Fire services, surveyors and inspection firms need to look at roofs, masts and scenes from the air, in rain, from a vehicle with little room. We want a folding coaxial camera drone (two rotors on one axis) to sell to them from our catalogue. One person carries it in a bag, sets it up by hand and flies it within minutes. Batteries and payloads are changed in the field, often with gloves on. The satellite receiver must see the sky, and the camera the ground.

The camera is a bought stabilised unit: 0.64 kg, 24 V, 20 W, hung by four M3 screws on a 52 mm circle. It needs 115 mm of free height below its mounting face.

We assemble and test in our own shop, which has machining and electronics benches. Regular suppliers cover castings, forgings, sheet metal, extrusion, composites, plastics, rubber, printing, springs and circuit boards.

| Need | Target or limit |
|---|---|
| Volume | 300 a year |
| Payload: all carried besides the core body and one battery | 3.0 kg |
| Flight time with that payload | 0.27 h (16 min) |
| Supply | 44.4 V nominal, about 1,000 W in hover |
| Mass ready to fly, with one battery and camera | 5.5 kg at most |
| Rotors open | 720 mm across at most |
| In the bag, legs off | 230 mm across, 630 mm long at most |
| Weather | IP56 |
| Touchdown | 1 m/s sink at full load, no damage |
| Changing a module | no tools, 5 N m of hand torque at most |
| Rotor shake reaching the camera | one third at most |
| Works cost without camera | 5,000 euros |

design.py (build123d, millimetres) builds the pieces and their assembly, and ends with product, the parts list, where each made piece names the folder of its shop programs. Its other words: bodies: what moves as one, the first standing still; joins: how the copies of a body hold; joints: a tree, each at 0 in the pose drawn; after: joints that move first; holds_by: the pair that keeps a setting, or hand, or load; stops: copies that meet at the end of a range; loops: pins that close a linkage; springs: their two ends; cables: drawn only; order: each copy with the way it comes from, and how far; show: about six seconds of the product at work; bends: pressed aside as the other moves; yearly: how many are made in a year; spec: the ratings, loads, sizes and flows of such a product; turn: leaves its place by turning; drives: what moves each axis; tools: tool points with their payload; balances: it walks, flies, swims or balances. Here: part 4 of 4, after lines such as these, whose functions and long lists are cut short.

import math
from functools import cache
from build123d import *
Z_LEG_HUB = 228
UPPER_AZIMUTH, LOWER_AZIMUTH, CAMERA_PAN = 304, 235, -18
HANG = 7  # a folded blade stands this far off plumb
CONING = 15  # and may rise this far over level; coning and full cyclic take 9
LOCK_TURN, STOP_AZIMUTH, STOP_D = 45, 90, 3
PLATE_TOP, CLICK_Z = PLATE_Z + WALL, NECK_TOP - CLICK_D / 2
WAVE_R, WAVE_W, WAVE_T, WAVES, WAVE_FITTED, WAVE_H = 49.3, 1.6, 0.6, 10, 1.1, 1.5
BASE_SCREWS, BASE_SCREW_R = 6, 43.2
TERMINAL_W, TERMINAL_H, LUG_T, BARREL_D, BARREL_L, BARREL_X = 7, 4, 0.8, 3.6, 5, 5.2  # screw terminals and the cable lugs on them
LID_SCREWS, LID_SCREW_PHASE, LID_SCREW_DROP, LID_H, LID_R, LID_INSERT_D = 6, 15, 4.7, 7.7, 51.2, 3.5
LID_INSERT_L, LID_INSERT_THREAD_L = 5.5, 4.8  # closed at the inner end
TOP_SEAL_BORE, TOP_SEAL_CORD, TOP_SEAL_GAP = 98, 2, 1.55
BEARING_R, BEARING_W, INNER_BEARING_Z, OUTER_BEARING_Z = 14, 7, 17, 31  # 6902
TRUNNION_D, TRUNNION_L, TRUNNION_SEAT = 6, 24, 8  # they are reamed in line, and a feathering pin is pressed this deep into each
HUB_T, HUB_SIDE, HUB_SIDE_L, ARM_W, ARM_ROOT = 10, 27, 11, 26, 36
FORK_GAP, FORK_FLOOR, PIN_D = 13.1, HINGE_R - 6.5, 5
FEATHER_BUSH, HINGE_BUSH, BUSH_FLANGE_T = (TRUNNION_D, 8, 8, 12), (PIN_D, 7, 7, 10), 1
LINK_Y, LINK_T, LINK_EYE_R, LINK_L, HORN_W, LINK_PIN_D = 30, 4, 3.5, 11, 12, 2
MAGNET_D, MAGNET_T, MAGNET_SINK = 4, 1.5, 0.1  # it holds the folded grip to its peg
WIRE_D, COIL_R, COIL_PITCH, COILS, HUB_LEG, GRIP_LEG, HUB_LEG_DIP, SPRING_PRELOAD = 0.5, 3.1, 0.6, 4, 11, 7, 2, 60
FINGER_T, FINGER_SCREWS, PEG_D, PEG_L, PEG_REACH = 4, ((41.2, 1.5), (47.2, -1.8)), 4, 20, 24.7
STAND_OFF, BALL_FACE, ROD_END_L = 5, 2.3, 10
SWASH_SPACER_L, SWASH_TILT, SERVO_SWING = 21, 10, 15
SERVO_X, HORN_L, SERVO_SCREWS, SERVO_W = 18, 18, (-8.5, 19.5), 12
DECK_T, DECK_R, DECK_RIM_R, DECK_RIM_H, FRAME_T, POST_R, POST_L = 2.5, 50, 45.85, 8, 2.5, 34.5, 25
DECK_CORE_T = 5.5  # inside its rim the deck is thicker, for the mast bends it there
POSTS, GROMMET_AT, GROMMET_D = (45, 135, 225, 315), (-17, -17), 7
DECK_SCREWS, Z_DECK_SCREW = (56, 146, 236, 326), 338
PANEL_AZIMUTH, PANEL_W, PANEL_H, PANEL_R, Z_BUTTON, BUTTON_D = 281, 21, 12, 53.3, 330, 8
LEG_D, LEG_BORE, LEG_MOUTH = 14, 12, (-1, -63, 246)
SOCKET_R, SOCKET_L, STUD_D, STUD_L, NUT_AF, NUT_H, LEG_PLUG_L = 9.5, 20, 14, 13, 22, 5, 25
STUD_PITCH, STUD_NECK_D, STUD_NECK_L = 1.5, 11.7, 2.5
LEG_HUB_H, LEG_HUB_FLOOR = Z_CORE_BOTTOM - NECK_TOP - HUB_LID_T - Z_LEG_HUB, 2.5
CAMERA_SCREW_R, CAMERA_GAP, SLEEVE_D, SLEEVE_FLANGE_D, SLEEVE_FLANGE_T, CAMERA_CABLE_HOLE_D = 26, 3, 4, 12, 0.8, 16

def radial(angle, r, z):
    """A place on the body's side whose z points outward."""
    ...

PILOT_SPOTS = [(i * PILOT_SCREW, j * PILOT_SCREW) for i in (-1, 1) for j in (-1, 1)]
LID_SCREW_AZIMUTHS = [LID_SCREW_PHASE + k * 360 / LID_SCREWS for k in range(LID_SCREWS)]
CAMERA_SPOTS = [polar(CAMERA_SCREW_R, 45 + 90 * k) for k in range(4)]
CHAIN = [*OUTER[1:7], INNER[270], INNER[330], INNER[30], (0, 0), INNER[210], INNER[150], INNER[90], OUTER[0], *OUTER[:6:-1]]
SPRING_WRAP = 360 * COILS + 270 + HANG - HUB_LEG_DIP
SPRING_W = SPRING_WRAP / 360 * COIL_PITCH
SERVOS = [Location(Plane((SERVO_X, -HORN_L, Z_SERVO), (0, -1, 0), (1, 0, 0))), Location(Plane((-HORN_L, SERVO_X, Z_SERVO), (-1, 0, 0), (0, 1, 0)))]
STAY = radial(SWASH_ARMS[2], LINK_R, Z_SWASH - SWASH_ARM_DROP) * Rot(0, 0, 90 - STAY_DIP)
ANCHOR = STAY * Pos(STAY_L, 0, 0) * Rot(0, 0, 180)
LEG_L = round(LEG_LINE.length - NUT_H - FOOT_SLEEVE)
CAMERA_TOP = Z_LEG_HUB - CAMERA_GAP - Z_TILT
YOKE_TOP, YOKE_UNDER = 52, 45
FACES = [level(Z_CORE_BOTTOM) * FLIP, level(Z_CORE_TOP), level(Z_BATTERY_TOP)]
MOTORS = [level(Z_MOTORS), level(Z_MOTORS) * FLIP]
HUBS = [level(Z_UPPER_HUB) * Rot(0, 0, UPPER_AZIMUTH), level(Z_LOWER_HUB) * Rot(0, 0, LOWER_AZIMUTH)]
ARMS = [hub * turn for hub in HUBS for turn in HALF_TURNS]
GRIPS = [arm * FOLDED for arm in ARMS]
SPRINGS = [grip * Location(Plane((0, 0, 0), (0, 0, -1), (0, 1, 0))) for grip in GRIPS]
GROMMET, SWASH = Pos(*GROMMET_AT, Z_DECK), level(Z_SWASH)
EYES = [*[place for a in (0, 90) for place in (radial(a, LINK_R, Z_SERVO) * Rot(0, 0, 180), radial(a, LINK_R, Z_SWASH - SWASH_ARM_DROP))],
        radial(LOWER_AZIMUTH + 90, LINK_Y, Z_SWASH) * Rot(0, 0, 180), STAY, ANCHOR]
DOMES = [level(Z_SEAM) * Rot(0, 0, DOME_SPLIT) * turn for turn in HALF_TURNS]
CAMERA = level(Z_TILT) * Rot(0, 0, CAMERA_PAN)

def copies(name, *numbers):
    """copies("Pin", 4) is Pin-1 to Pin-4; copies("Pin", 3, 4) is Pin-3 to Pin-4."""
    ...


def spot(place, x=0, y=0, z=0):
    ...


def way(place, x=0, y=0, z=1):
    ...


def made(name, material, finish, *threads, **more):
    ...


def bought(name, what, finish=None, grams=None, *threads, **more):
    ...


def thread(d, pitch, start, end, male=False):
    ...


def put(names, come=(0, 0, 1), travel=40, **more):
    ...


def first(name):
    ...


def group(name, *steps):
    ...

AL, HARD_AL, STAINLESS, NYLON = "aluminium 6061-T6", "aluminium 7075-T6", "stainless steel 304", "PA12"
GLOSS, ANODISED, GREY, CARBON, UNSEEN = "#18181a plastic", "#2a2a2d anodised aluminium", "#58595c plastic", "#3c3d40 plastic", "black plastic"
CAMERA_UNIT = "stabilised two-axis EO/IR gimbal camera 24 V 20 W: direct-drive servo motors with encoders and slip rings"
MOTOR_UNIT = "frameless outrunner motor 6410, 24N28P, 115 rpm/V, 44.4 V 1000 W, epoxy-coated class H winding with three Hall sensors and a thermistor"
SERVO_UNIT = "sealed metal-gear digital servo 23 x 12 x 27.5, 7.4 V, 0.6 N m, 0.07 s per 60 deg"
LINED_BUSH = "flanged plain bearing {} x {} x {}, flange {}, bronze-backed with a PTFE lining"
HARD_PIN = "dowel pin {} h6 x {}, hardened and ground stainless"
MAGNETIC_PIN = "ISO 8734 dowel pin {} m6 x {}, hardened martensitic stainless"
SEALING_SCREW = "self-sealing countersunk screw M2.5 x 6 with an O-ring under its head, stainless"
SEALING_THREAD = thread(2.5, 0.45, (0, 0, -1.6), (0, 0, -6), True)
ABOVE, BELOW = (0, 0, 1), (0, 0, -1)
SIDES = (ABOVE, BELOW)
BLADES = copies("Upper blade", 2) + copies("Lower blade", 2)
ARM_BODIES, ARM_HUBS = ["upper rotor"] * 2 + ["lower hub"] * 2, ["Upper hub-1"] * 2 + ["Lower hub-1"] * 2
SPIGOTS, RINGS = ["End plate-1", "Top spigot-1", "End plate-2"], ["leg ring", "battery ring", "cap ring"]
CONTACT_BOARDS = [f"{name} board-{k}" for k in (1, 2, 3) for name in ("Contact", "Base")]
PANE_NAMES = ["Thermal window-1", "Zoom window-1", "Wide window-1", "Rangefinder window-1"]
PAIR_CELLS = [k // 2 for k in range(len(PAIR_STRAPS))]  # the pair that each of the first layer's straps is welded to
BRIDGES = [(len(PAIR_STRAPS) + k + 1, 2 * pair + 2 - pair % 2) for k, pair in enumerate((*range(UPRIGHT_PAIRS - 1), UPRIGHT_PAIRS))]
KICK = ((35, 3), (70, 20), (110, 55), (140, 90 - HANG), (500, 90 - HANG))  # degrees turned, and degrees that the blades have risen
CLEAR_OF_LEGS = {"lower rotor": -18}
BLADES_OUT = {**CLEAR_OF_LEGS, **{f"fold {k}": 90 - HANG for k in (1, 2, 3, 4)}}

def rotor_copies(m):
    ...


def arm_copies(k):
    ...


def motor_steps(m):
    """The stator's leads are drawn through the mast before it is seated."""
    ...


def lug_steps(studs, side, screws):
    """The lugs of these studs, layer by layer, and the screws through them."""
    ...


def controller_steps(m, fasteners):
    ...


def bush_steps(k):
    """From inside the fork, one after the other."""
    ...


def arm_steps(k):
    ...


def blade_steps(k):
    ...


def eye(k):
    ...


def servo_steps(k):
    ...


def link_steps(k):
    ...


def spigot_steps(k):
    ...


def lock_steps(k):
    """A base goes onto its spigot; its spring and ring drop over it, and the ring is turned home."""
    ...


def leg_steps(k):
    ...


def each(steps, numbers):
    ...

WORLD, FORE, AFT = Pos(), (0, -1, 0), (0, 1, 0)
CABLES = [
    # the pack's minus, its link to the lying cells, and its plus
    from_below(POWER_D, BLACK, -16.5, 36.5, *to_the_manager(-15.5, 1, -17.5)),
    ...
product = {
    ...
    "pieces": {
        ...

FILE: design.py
        **made("Cell strap", "steel DC01", "nickel"),
        **made("Ferrule", HARD_AL, "#606164 anodised aluminium", thread(STUD_D, STUD_PITCH, (0, 0, -STUD_L), (0, 0, -STUD_NECK_L), True)), **made("Foot", "rubber EPDM", "#38383a rubber"),

        **bought("Stator", MOTOR_UNIT, "copper", 130), **bought("Magnet ring", MOTOR_UNIT, "#1c1c1e paint", 70),
        **bought("Rotor bearing inner", "BEARING 6902", "stainless steel"), **bought("Rotor bearing outer", "BEARING 6902", "stainless steel"),  # sealed on both sides, C3
        **bought("Circlip", "DIN 472 circlip 28 x 1.2, stainless", "stainless steel", 1.5, flexible=True),
        **bought("Key", "DIN 6885 A parallel key 3 x 3 x 6, stainless", "stainless steel", 0.5),
        **bought("Locknut", "DIN 981 KM2 locknut M15 x 1, stainless", "stainless steel", 10, thread(15, 1, (0, 0, 0), (0, 0, 5))),
        **bought("Feather bush", LINED_BUSH.format(*FEATHER_BUSH), "bronze", 1.8), **bought("Bush", LINED_BUSH.format(*HINGE_BUSH), "bronze", 1.3),
        **bought("Feather shim", "DIN 988 shim washer 6 x 12, 0.1 to 0.4 thick, stainless", "stainless steel", 0.17),
        **bought("Feather pin", HARD_PIN.format(TRUNNION_D, TRUNNION_L), "stainless steel", 5.2), **bought("Hinge pin", HARD_PIN.format(PIN_D, ARM_W), "stainless steel", 3.9),
        **bought("Root bush", "stainless spacer sleeve 4.1 x 6 x 6", "stainless steel", 0.7),
        **bought("Swash ball", "spherical plain bearing 15 x 26 x 12, aluminium ball in a polymer race", "aluminium", 5.5),
        **bought("Swash race", "spherical plain bearing 15 x 26 x 12, aluminium ball in a polymer race", UNSEEN, 2.2),
        **bought("Swash bearing inner", "sealed stainless ball bearing 6706, 30 x 37 x 4", "stainless steel", 3.2),
        **bought("Swash bearing outer", "sealed stainless ball bearing 6706, 30 x 37 x 4", "stainless steel", 4),
        **bought("Rod end", "rod end M2 with a stand-off ball 4.8", UNSEEN, 0.2, thread(2, 0.4, (ROD_END_L, 0, 0), (ROD_END_L - 6, 0, 0))),
        **bought("Rod ball", "rod end M2 with a stand-off ball 4.8", "stainless steel", 0.5),
        **bought("Servo", SERVO_UNIT, "#8c2020 paint", 19, *[thread(2, 0.4, (x, 0, -5), (x, 0, -7.5)) for x in SERVO_SCREWS]),
        **bought("Servo shaft", SERVO_UNIT, "stainless steel", 1, thread(2, 0.4, (0, 0, 3), (0, 0, -3))),
        **bought("Servo horn", "aluminium servo horn 18 mm, 25-tooth spline", "aluminium", 0.9, thread(2, 0.4, (-HORN_L, 0, 4), (-HORN_L, 0, 1.3))),
        **bought("Grommet", f"split two-way sealing grommet for a {GROMMET_D} mm hole in a {DECK_CORE_T} mm panel", "black rubber", 0.3, material="rubber"),
        **bought("Camera grommet", f"membrane grommet for a {CAMERA_CABLE_HOLE_D} mm hole in a {LEG_HUB_FLOOR} mm panel", "black rubber", 0.5, material="rubber"),
        **bought("Terminal", "tinned brass screw terminal M3 for boards, 7 x 7 x 4, 60 A", "tin", 1.4, thread(3, 0.5, (0, 0, TERMINAL_H), (0, 0, 0))),
        **bought("Cable lug", "tinned copper flag lug M3 with an insulated barrel, crimped, 1.5 to 2.5 mm2", "tin", 0.5),
        **bought("Standoff", "aluminium hexagon standoff M3 x 25", "aluminium", 1.4, thread(3, 0.5, (0, 0, 0), (0, 0, POST_L))),
        **bought("Autopilot", "autopilot module 5 V 2.5 W with three IMUs on vibration dampers, a spare compass and a barometer", "orange paint", 35, *[thread(2.5, 0.45, (x, y, 0), (x, y, -6)) for x, y in PILOT_SPOTS]),
        **bought("Radio", "2.4 GHz control and video radio module 5 V 3 W with antenna", "stainless steel", 8),
        **bought("Receiver", "RTK satellite receiver module with patch antenna and compass, CAN, 24 V 0.5 W", "#c8b89a plastic", 48),
        **bought("Button", "sealed latching changeover push switch 8 mm, short body, with ring lamp, 24 V 0.1 A", "#808184 paint", 2),
        **bought("Vent", "membrane pressure vent 8 mm, IP67", UNSEEN, 0.5),
        **bought("Relief vent", "pressure relief vent 12 mm, IP67: a breathing membrane that bursts at 0.3 bar", UNSEEN, 0.4),
        **bought("Connector", "hermaphroditic blind-mate board connector, floating 0.5 each way, 2 power blades 60 V 50 A and 12 signal contacts", UNSEEN, 2.5),
        **bought("Battery manager", "12S lithium-ion protection and balancing module 44.4 V 50 A, with fuse, fuel gauge, thermistor, pre-charge, and back-to-back charge and discharge switches on one port", "blue plastic", 24),
        **bought("Cell", "lithium-ion power cell 18650, 3.7 V 3 Ah 30 A, 14 milliohm, in a nickel-plated steel can", "#3a8a50 plastic", 46, material="steel DC01"),  # the material is the can's
        **bought("Click ball", "polyurethane ball 2.5 mm", "black rubber", 0.01, material="rubber"),
        # 355 N/mm, and 890 MPa when locked. With a dry film on its lugs and lip, a ring closes on 4 N m.
        **bought("Wave spring", f"gap-type wave spring 97 x 100.2 x {WAVE_T}, {WAVES} waves, 17-7 PH stainless, 1.7 free, 220 N at {WAVE_FITTED}", "stainless steel", 2.3, flexible=True),
        # Sponge, squeezed 30% by 35 N. It is stretched onto the base's lip.
        **bought("Face seal", "closed-cell silicone sponge ring 92 x 2", "grey rubber", 0.4, material="foam"), **bought("Deck seal", "ORING 92x1.5", material="silicone"),
        **bought("Top seal", f"ORING {TOP_SEAL_BORE}x{TOP_SEAL_CORD}", material="silicone"),
        **bought("Port seal", "neutral-cure silicone potting compound", "grey rubber", 0.1, material="silicone"),
        **bought("Port liner", "silicone sleeving 6 x 5, cut to 4.5", "grey rubber", 0.05, material="silicone"),
        **bought("Shell screw", SEALING_SCREW, "stainless steel", 0.3, SEALING_THREAD), **bought("Lid screw", SEALING_SCREW, "stainless steel", 0.3, SEALING_THREAD),
        **bought("Lid insert", f"closed-end brass heat-set insert M2.5 x {LID_INSERT_L}", "brass", 0.25, thread(2.5, 0.45, (0, 0, 0), (0, 0, -LID_INSERT_THREAD_L))),
        **bought("Leg", f"woven carbon fibre tube {LEG_D} x {LEG_BORE}, cut to {LEG_L}", "#242426 plastic", 27),
        **bought("Isolator", "hollow silicone gimbal damper ball 18 mm, 40 Shore A, 2.5 N/mm, for a 10 mm hole", "black rubber", 1.4, material="silicone"),
        **bought("Isolator sleeve", "flanged and beaded sleeve for a damper ball, M3, 4 x 19, stainless", "stainless steel", 1.4),
        **bought("Camera base", CAMERA_UNIT, "#9a9da2 paint", 90, *[thread(3, 0.5, (x, y, CAMERA_TOP), (x, y, CAMERA_TOP - 6)) for x, y in CAMERA_SPOTS]),
        **bought("Camera yoke", CAMERA_UNIT, "#9a9da2 paint", 150), **bought("Camera head", CAMERA_UNIT, "#9a9da2 paint", 385),
        **bought("Thermal window", CAMERA_UNIT, "chrome", 12), **bought("Zoom window", CAMERA_UNIT, "#20242c plastic", 1),
        **bought("Wide window", CAMERA_UNIT, "#20242c plastic", 1), **bought("Rangefinder window", CAMERA_UNIT, "#20242c plastic", 1),
        **{name: {"bought": size, "finish": "stainless steel"} for name, size in {
            "Cover screw": "ISO4762 M2.5x8", "Hub screw": "ISO10642 M3x12", "Finger screw": "ISO7380 M2.5x18",
            "Blade bolt": "ISO7380 M4x16", "Blade nut": "ISO10511 M4", "Dish screw": "TAPPING 2.9x13", "Spigot screw": "ISO4762 M3x8", "Stay rod": "ROD M2x20", "Anchor nut": "ISO4032 M2",
            "Link pin": "ISO2338 2x12", "Link rod": "ROD M2x12", "Ball screw": "ISO4762 M2x12", "Horn ball screw": "ISO4762 M2x10", "Servo screw": "ISO4762 M2x6",
            "Frame screw": "ISO4762 M3x16", "Board screw": "ISO7380 M3x6", "Autopilot screw": "ISO7380 M2.5x6",
            "Dome screw": "ISO4762 M2.5x12", "Dome nut": "ISO10511 M2.5", "Guide pin": "ISO2338 4x20", "Contact screw": "TAPPING 2.2x6.5",
            "Base screw": "TAPPING 2.9x9.5", "Camera screw": "ISO7380 M3x25", "Leg hub screw": "TAPPING 2.9x38", "Pad washer": "ISO7089 M3",
            "Controller screw": "ISO7380 M3x6", "Phase screw": "ISO7380 M3x4", "Supply screw": "ISO7380 M3x5", "Pack screw": "ISO7380 M3x6"}.items()},
        **bought("Pack insert", "INSERT M3x4"),
        **bought("Rest peg", MAGNETIC_PIN.format(PEG_D, PEG_L), "stainless steel", 2),
        **bought("Fold magnet", f"MAGNET {MAGNET_D}x{MAGNET_T}"),  # it pulls on the peg, which is of magnetic stainless steel
    },
    "bodies": {
        "frame": ["Mast-1"],
        "upper rotor": [*rotor_copies(1), "Upper hub-1", *copies("Hub screw", 2), *arm_copies(1), *arm_copies(2)],
        "lower rotor": [*rotor_copies(2), *copies("Feather pin", 2), *copies("Feather shim", 2)],
        "lower hub": ["Lower hub-1", *copies("Feather bush", 2), "Link pin-1", *arm_copies(3), *arm_copies(4)],
        **{f"blade {k}": [f"Grip-{k}", f"Hinge pin-{k}", f"Fold magnet-{k}", BLADES[k - 1], f"Root bush-{k}", f"Blade bolt-{k}", f"Blade nut-{k}"] for k in (1, 2, 3, 4)},
        "swashplate": ["Swash ring-1", "Swash race-1", "Swash bearing inner-1", "Rod ball-2", "Rod ball-4", "Rod ball-6", *copies("Ball screw", 2), "Ball screw-4"],
        "stay": ["Stay rod-1", *copies("Rod end", 6, 7)],
        "swash rotor": ["Swash rotor-1", "Swash bearing outer-1", "Rod ball-5", "Ball screw-3"],
        "pitch link": ["Pitch link-1", "Link rod-3", "Rod end-5"],
        **{f"horn {k}": [f"Servo shaft-{k}", f"Servo horn-{k}", f"Servo screw-{3 * k}", f"Rod ball-{2 * k - 1}", f"Horn ball screw-{k}"] for k in (1, 2)},
        **{f"servo link {k}": [f"Link rod-{k}", *copies("Rod end", 2 * k - 1, 2 * k)] for k in (1, 2)},
        **{name: [f"Click ring-{k}"] for k, name in enumerate(RINGS, 1)},
        "camera yoke": ["Camera yoke-1"],
        "camera head": ["Camera head-1", *PANE_NAMES],
    },
    # Screws that go into metal have a nylon patch; the link rods bind in their plastic ends, and the mast's nuts take locking compound.
    # "glue" on a bearing is retaining compound. "press" on an insert is heat-setting, and on a servo horn a spline under a screw
    "joins": [
        ["Drum-1", "Stator carrier-1", "press"], ["Stator carrier-1", "Mast-1", "press"],  # both are shrunk on, up to a step
        *[join for m in (1, 2) for join in ([f"Stator-{m}", "Stator carrier-1", "glue"], [f"Magnet ring-{m}", f"Bell-{m}", "glue"], [f"Circlip-{m}", f"Bell-{m}", "snap"],
                                            [f"Feather bush-{m}", "Lower hub-1", "press"], [f"Feather pin-{m}", "Bell-2", "press"], [f"Servo horn-{m}", f"Servo shaft-{m}", "press"],
                                            [f"Port seal-{m}", "Mast-1", "glue"], [f"Port liner-{m}", "Stator carrier-1", "glue"], [f"Pack insert-{m}", "Cell tray-1", "press"])],
        *[join for k in (1, 2, 3, 4) for join in ([f"Hinge pin-{k}", f"Grip-{k}", "press"], [f"Rest peg-{k}", f"Rest finger-{k}", "press"],
                                                  [f"Bush-{2 * k - 1}", ARM_HUBS[k - 1], "press"], [f"Bush-{2 * k}", ARM_HUBS[k - 1], "press"],
                                                  [f"Rotor bearing outer-{k}", f"Bell-{(k + 1) // 2}", "press"], [f"Fold magnet-{k}", f"Grip-{k}", "glue"],
                                                  [f"Leg-{k}", f"Ferrule-{k}", "glue"], [f"Foot-{k}", f"Leg-{k}", "glue"], [f"Cell-{20 + k}", "Cell cradle-1", "glue"],
                                                  [f"Root bush-{k}", BLADES[k - 1], "glue"], [BLADES[k - 1], f"Grip-{k}", "clamp"])],
        ["Swash race-1", "Swash ring-1", "glue"], ["Swash bearing inner-1", "Swash ring-1", "glue"], ["Swash bearing outer-1", "Swash rotor-1", "glue"],
        ["Link pin-1", "Lower hub-1", "press"],
        ["Radio-1", "Carrier board-1", "solder"], ["End plate-1", "Lower shell-1", "glue"], ["Button-1", "Lower shell-1", "glue"], ["Vent-1", "Lower shell-1", "glue"],
        *[[f"Connector-{k}", board, "solder"] for k, board in enumerate(CONTACT_BOARDS, 1)],
        *[[f"Guide pin-{k}", end, "glue"] for k, end in enumerate(SPIGOTS, 1)],
        *[[name, "End plate-2", "press"] for name in copies("Lid insert", LID_SCREWS)],
        *[[f"Terminal-{k}", board, "solder"] for k, board in enumerate(["Controller board-1"] * 5 + ["Controller board-2"] * 5 + ["Carrier board-1"] * 2, 1)],
        # spot welds, with both electrodes on the strap, made while both faces of the block are open
        *[[f"Cell strap-{strap}", f"Cell-{2 * pair + k}", "weld"] for strap, pair in enumerate(PAIR_CELLS, 1) for k in (1, 2)],
        *[[f"Cell strap-{bridge}", f"Cell strap-{under + k}", "weld"] for bridge, under in BRIDGES for k in (0, 2)],
        *[[name, comb, "glue"] for name in copies("Cell", len(CHAIN)) for comb in copies("Cell comb", 2)],
        *[[("Cell tray-1", "Cell cradle-1")[k % 2], f"Cell strap-{strap}", "glue"] for k, (strap, _) in enumerate(BRIDGES[:-1])],  # adhesive film
        ["Battery shell-1", "Module base-2", "glue"], ["End plate-2", "Battery shell-1", "glue"],  # silicone sealant; the screws carry the load
        ["Cushion-1", "Cell tray-1", "glue"], ["Battery manager-1", "Cell cradle-1", "glue"], ["Relief vent-1", "Battery shell-1", "glue"],
        ["Hub lid-1", "Leg hub-1", "glue"], ["Receiver-1", "Cap-1", "glue"], ["Cap-1", "Module base-3", "glue"],
    ],
    "joints": [
        {"name": "upper rotor", "type": "hinge", "on": "frame", "moves": "upper rotor", "at": spot(MOTORS[0], z=OUTER_BEARING_Z), "axis": BELOW},
        {"name": "lower rotor", "type": "hinge", "on": "frame", "moves": "lower rotor", "at": spot(MOTORS[1], z=OUTER_BEARING_Z), "axis": ABOVE},
        {"name": "feather", "type": "hinge", "on": "lower rotor", "moves": "lower hub", "at": spot(HUBS[1]), "axis": way(HUBS[1], 1, 0, 0), "range": [-SWASH_TILT, SWASH_TILT]},
        # Centrifugal force lifts the blades; their springs and their weight fold them, and the magnets keep them so when the drone is carried on its side.
        *[{"name": f"fold {k}", "type": "hinge", "on": ARM_BODIES[k - 1], "moves": f"blade {k}", "at": spot(GRIPS[k - 1]), "axis": way(ARMS[k - 1], 0, -1, 0),
           "range": [0, 90 - HANG + CONING], **({"after": CLEAR_OF_LEGS} if k > 2 else {})} for k in (1, 2, 3, 4)],
        # The autopilot limits both servos together to the swashplate's tilt.
        {"name": "swash", "type": "ball", "on": "frame", "moves": "swashplate", "at": spot(SWASH), "axis": ABOVE,
         "range": {"tilt": [-SWASH_TILT, SWASH_TILT], "lean": [-SWASH_TILT, SWASH_TILT], "turn": [-6, 6]}},
        {"name": "stay", "type": "ball", "on": "frame", "moves": "stay", "at": spot(ANCHOR), "axis": way(ANCHOR), "range": {"tilt": [-8, 8], "lean": [-8, 8], "turn": [-12, 12]}},
        {"name": "swash bearing", "type": "hinge", "on": "swashplate", "moves": "swash rotor", "at": spot(SWASH), "axis": ABOVE},
        {"name": "pitch link", "type": "hinge", "on": "lower hub", "moves": "pitch link", "at": spot(HUBS[1], y=LINK_Y), "axis": way(HUBS[1], 1, 0, 0), "range": [-12, 12]},
        *[joint for k in (1, 2) for joint in (
            {"name": f"servo {k}", "type": "hinge", "on": "frame", "moves": f"horn {k}", "at": spot(SERVOS[k - 1]), "axis": way(SERVOS[k - 1]), "range": [-SERVO_SWING, SERVO_SWING],
             "after": {f"servo {3 - k}": 0, **BLADES_OUT}},
            {"name": f"rod end {k}", "type": "ball", "on": f"horn {k}", "moves": f"servo link {k}", "at": spot(EYES[2 * k - 2]), "axis": way(EYES[2 * k - 2]),
             "range": {"tilt": [-8, 8], "lean": [-8, 8], "turn": [-20, 20]}})],
        *[{"name": name, "type": "hinge", "on": "frame", "moves": name, "at": spot(face, z=PLATE_TOP), "axis": way(face), "range": [0, LOCK_TURN],
           "holds_by": [f"Click ball-{k}", f"Click ring-{k}"]} for k, (name, face) in enumerate(zip(RINGS, FACES), 1)],
        {"name": "pan", "type": "hinge", "on": "frame", "moves": "camera yoke", "at": spot(CAMERA, z=YOKE_TOP - 2), "axis": ABOVE, "range": [-170 - CAMERA_PAN, 170 - CAMERA_PAN]},
        {"name": "tilt", "type": "hinge", "on": "camera yoke", "moves": "camera head", "at": spot(CAMERA), "axis": way(CAMERA, -1, 0, 0), "range": [-90, 30]},
    ],
    "loops": [
        *[{"type": "ball", "between": [f"servo link {k}", "swashplate"], "at": spot(EYES[2 * k - 1]), "axis": way(EYES[2 * k - 1])} for k in (1, 2)],
        {"type": "ball", "between": ["pitch link", "swash rotor"], "at": spot(EYES[4]), "axis": way(EYES[4])},
        {"type": "ball", "between": ["stay", "swashplate"], "at": spot(STAY), "axis": way(STAY)},
    ],
    "stops": [
        *[stop for k in (1, 2, 3, 4) for stop in ({"joint": f"fold {k}", "at": 0, "between": [f"Grip-{k}", f"Rest peg-{k}"]},
                                                  {"joint": f"fold {k}", "at": 90 - HANG + CONING, "between": [f"Grip-{k}", ARM_HUBS[k - 1]]})],
        *[{"joint": name, "at": end, "between": [f"Click ring-{k}", f"Module base-{k}"]} for k, name in enumerate(RINGS, 1) for end in (0, LOCK_TURN)],
    ],
    "bends": [[f"Click ball-{k}", f"Click ring-{k}"] for k in (1, 2, 3)],
    "springs": [{"copy": f"Fold spring-{k}", "from": [ARM_BODIES[k - 1], spot(s * Rot(0, 0, SPRING_WRAP), COIL_R, HUB_LEG, SPRING_W / 2)],
                 "to": [f"blade {k}", spot(s, COIL_R, -GRIP_LEG, -SPRING_W / 2)]} for k, s in enumerate(SPRINGS, 1)],
    "drives": [
        # 0.083 N m/A at 16.3 A and 26 A. These blades hover 6.1 kg at 3200 rpm, 1.25 N m and 980 W in all, and lift 9.5 kg at 4000 rpm,
        # which asks 38 V of the 40 that a half-empty pack gives at 48 A.
        *[{"joint": name, "by": [f"Stator-{m}", f"Magnet ring-{m}"], "rated": 1.35, "peak": 2.1, "speed": 4000 * 6, "brake": False} for m, name in enumerate(("upper rotor", "lower rotor"), 1)],
        *[{"joint": f"servo {k}", "by": [f"Servo-{k}", f"Servo shaft-{k}"], "rated": 0.2, "peak": 0.6, "speed": 850, "brake": False} for k in (1, 2)],
        {"joint": "pan", "by": ["Camera base-1", "Camera yoke-1"], "rated": 0.1, "peak": 0.2, "speed": 100, "brake": False},
        {"joint": "tilt", "by": ["Camera yoke-1", "Camera head-1"], "rated": 0.1, "peak": 0.2, "speed": 100, "brake": False},
    ],
    # The 3 kg is all that the core carries besides one battery; a second battery or more sensors stack between core and leg hub. It is all hung here
    "tools": [{"on": "Leg hub-1", "at": [0, 0, Z_LEG_HUB], "payload_kg": 3}],
    "cables": CABLES,
    "order": [
        first("Mast-1"), put("Key-2", (1, 0, 0), 5),
        group("carrier", first("Drum-1"), put("Stator carrier-1"), put(copies("Port liner", 2), AFT, 6)), put("@carrier", ABOVE, 110),
        *each(motor_steps, (1, 2)),
        group("upper hub", first("Upper hub-1"), *each(bush_steps, (1, 2))), put("@upper hub", ABOVE, 45), *[put(f"Hub screw-{k}", way(HUBS[0], 0, s, 0), 14) for k, s in ((1, 1), (2, -1))],

        group("bracket", first("Lower hub-1"), *[put(f"Feather bush-{k}", way(ARMS[k + 1], -1, 0, 0), 12) for k in (1, 2)], *each(bush_steps, (3, 4))),
        put("@bracket", BELOW, 80), put(copies("Feather shim", 2), BELOW, 15), *[put(f"Feather pin-{k}", way(ARMS[k + 1], 1, 0, 0), 65) for k in (1, 2)],
        put("Swash spacer-1", BELOW, 80),
        group("swashplate", first("Swash ring-1"), put(["Swash ball-1", "Swash race-1"], ABOVE, 15),
              group("swash rotor", first("Swash rotor-1"), put(["Swash bearing inner-1", "Swash bearing outer-1"], BELOW, 8)), put("@swash rotor", ABOVE, 12)),
        put("@swashplate", BELOW, 60), put("Swash spacer-2", BELOW, 45), put("Key-1", (1, 0, 0), 5),
        group("deck", first("Deck-1"), put("Grommet-1", ABOVE, 6), group("servos", first("Servo frame-1"), *each(servo_steps, (1, 2))), put("@servos", ABOVE, 20),
              put(copies("Frame screw", 4), ABOVE, 18)),
        put("@deck", BELOW, 55), put("Locknut-1", BELOW, 25), *controller_steps(2, copies("Standoff", 4)), *each(link_steps, (1, 2)),
        group("stay", first(eye(6)), put("Stay rod-1", way(STAY, 1, 0, 0), 8), put(eye(7), way(STAY, 1, 0, 0), 8)), put("@stay", way(STAY), 30),
        put(copies("Ball screw", 4, 5), way(STAY), 14), put("Anchor nut-1", way(STAY, z=-1), 3),
        group("pitch link", first("Pitch link-1"), put("Link rod-3", BELOW, 8), put(eye(5), BELOW, 8)), put("@pitch link", way(EYES[4]), 12),
        put("Link pin-1", way(HUBS[1], 1, 0, 0), 13), put("Ball screw-3", way(EYES[4]), 14),
        put("Collar-1", ABOVE, 45), put("Key-3", (1, 0, 0), 5),
        group("top mount", first("Top coupling-1"), put("Top dish-1", BELOW, 20), put(copies("Dish screw", 3), ABOVE, 20)),
        put("@top mount", ABOVE, 20), put("Locknut-2", ABOVE, 25), *controller_steps(1, copies("Controller screw", 4)),
        put("Top seal-1", ABOVE, 20), group("top spigot", *spigot_steps(2)), put("@top spigot", ABOVE, 20), put(copies("Spigot screw", 4), ABOVE, 30),
        group("avionics", first("Carrier board-1"), put(["Autopilot-1", "Radio-1", *copies("Terminal", 11, 12)], BELOW, 10), put(copies("Autopilot screw", 4), ABOVE, 8)),
        put("@avionics", BELOW, 10), put(copies("Board screw", 4), BELOW, 8), *lug_steps((10, 11), BELOW, copies("Supply screw", 5, 6)),
        group("lower shell", *spigot_steps(1), put("Lower shell-1", ABOVE, 12), put("Deck seal-1", ABOVE, 5),
              put("Button-1", way(radial(PANEL_AZIMUTH, 0, 0)), 12), put("Vent-1", way(radial(PANEL_AZIMUTH + 180, 0, 0)), 12)),
        put("@lower shell", BELOW, 60), *[put(f"Shell screw-{k}", way(radial(a, 0, 0)), 10) for k, a in enumerate(DECK_SCREWS, 1)],
        *[step for k, dome in enumerate(DOMES, 1) for step in (
            group(f"dome {k}", first(f"Dome half-{k}"), put(copies("Dome nut", 2 * k - 1, 2 * k), way(dome, 0, 1, 0), 30)), put(f"@dome {k}", way(dome, 0, 1, 0), 55))],
        *[put(copies("Dome screw", 2 * k - 1, 2 * k), way(dome, 0, 1, 0), 40) for k, dome in enumerate(DOMES, 1)],
        *each(arm_steps, (1, 2, 3, 4)),
        *lock_steps(1),
        group("leg hub", first("Leg hub-1"), put([*copies("Isolator", 4), "Camera grommet-1"], ABOVE, 40), put(copies("Isolator sleeve", 4), ABOVE, 40),
              put(["Camera base-1", "Camera yoke-1", "Camera head-1", *PANE_NAMES], BELOW, 10), put(copies("Camera screw", 4), ABOVE, 45), put("Hub lid-1", ABOVE, 5)),
        put("@leg hub", BELOW, 15), put(copies("Leg hub screw", BASE_SCREWS), BELOW, 45),
        *lock_steps(2), group("battery shell", first("Battery shell-1"), put("Relief vent-1", AFT, 8)), put("@battery shell", ABOVE, 15), put(copies("Base screw", BASE_SCREWS), ABOVE, 110),
        # The block is welded, wired to its manager and tested on the bench.
        group("cells", first("Cell comb-1"), put(copies("Cell", len(CHAIN)), ABOVE, 15), put("Cell comb-2", ABOVE, 15),
              *[put(straps[k::2], side, 5) for straps, sides in ((copies("Cell strap", 20), (BELOW, ABOVE)), (copies("Cell strap", 25, 33), SIDES)) for k, side in enumerate(sides)],
              put("Cell cradle-1", BELOW, 10), group("tray", first("Cell tray-1"), put(copies("Pack insert", 2), ABOVE, 6)), put("@tray", ABOVE, 10),
              *[put(name, AFT, 75) for name in copies("Cell", 21, 24)], put(["Cell strap-21", "Cell strap-23"], FORE, 20), put(["Cell strap-22", "Cell strap-24"], AFT, 20), put("Cell strap-34", AFT, 20),
              put("Battery manager-1", BELOW, 10)),
        put("@cells", ABOVE, 110), *lug_steps((12, 13), ABOVE, copies("Pack screw", 2)), put("Cushion-1", ABOVE, 15),
        group("lid", *spigot_steps(3), *[put(f"Lid insert-{k}", way(radial(a, 0, 0)), 6) for k, a in enumerate(LID_SCREW_AZIMUTHS, 1)]), put("@lid", ABOVE, 12),
        *[put(f"Lid screw-{k}", way(radial(a, 0, 0)), 10) for k, a in enumerate(LID_SCREW_AZIMUTHS, 1)],
        *lock_steps(3), group("cap", first("Cap-1"), put("Receiver-1", BELOW, 25)), put("@cap", ABOVE, 15),
        *each(blade_steps, (1, 2, 3, 4)), *each(leg_steps, (1, 2, 3, 4)),
    ],
    "show": [
        *[{"move": {"upper rotor": turn, "lower rotor": -turn, "servo 1": 0, "servo 2": 0, **{f"fold {k}": rise for k in (1, 2, 3, 4)}}, "seconds": 0.35 + 0.65 * (turn > 360), "steady": True}
          for turn, rise in KICK],
        {"move": {"upper rotor": 1080, "lower rotor": 360, "servo 1": 0, "servo 2": 0, "pan": 60, "tilt": -60}, "seconds": 1.5, "steady": True},
        {"move": {"upper rotor": 1800, "lower rotor": 1080, "servo 1": 12, "servo 2": 0, "pan": -60, "tilt": -85}, "seconds": 1.5, "steady": True},
        {"move": {"upper rotor": 2520, "lower rotor": 1800, "servo 1": 0, "servo 2": -12, "pan": 0, "tilt": 15}, "seconds": 1.5, "steady": True},
    ],
    "spec": {"grams": 4300, "volts": 44.4, "watts": 1000, "ip": 56, "run_hours": 0.27},
}
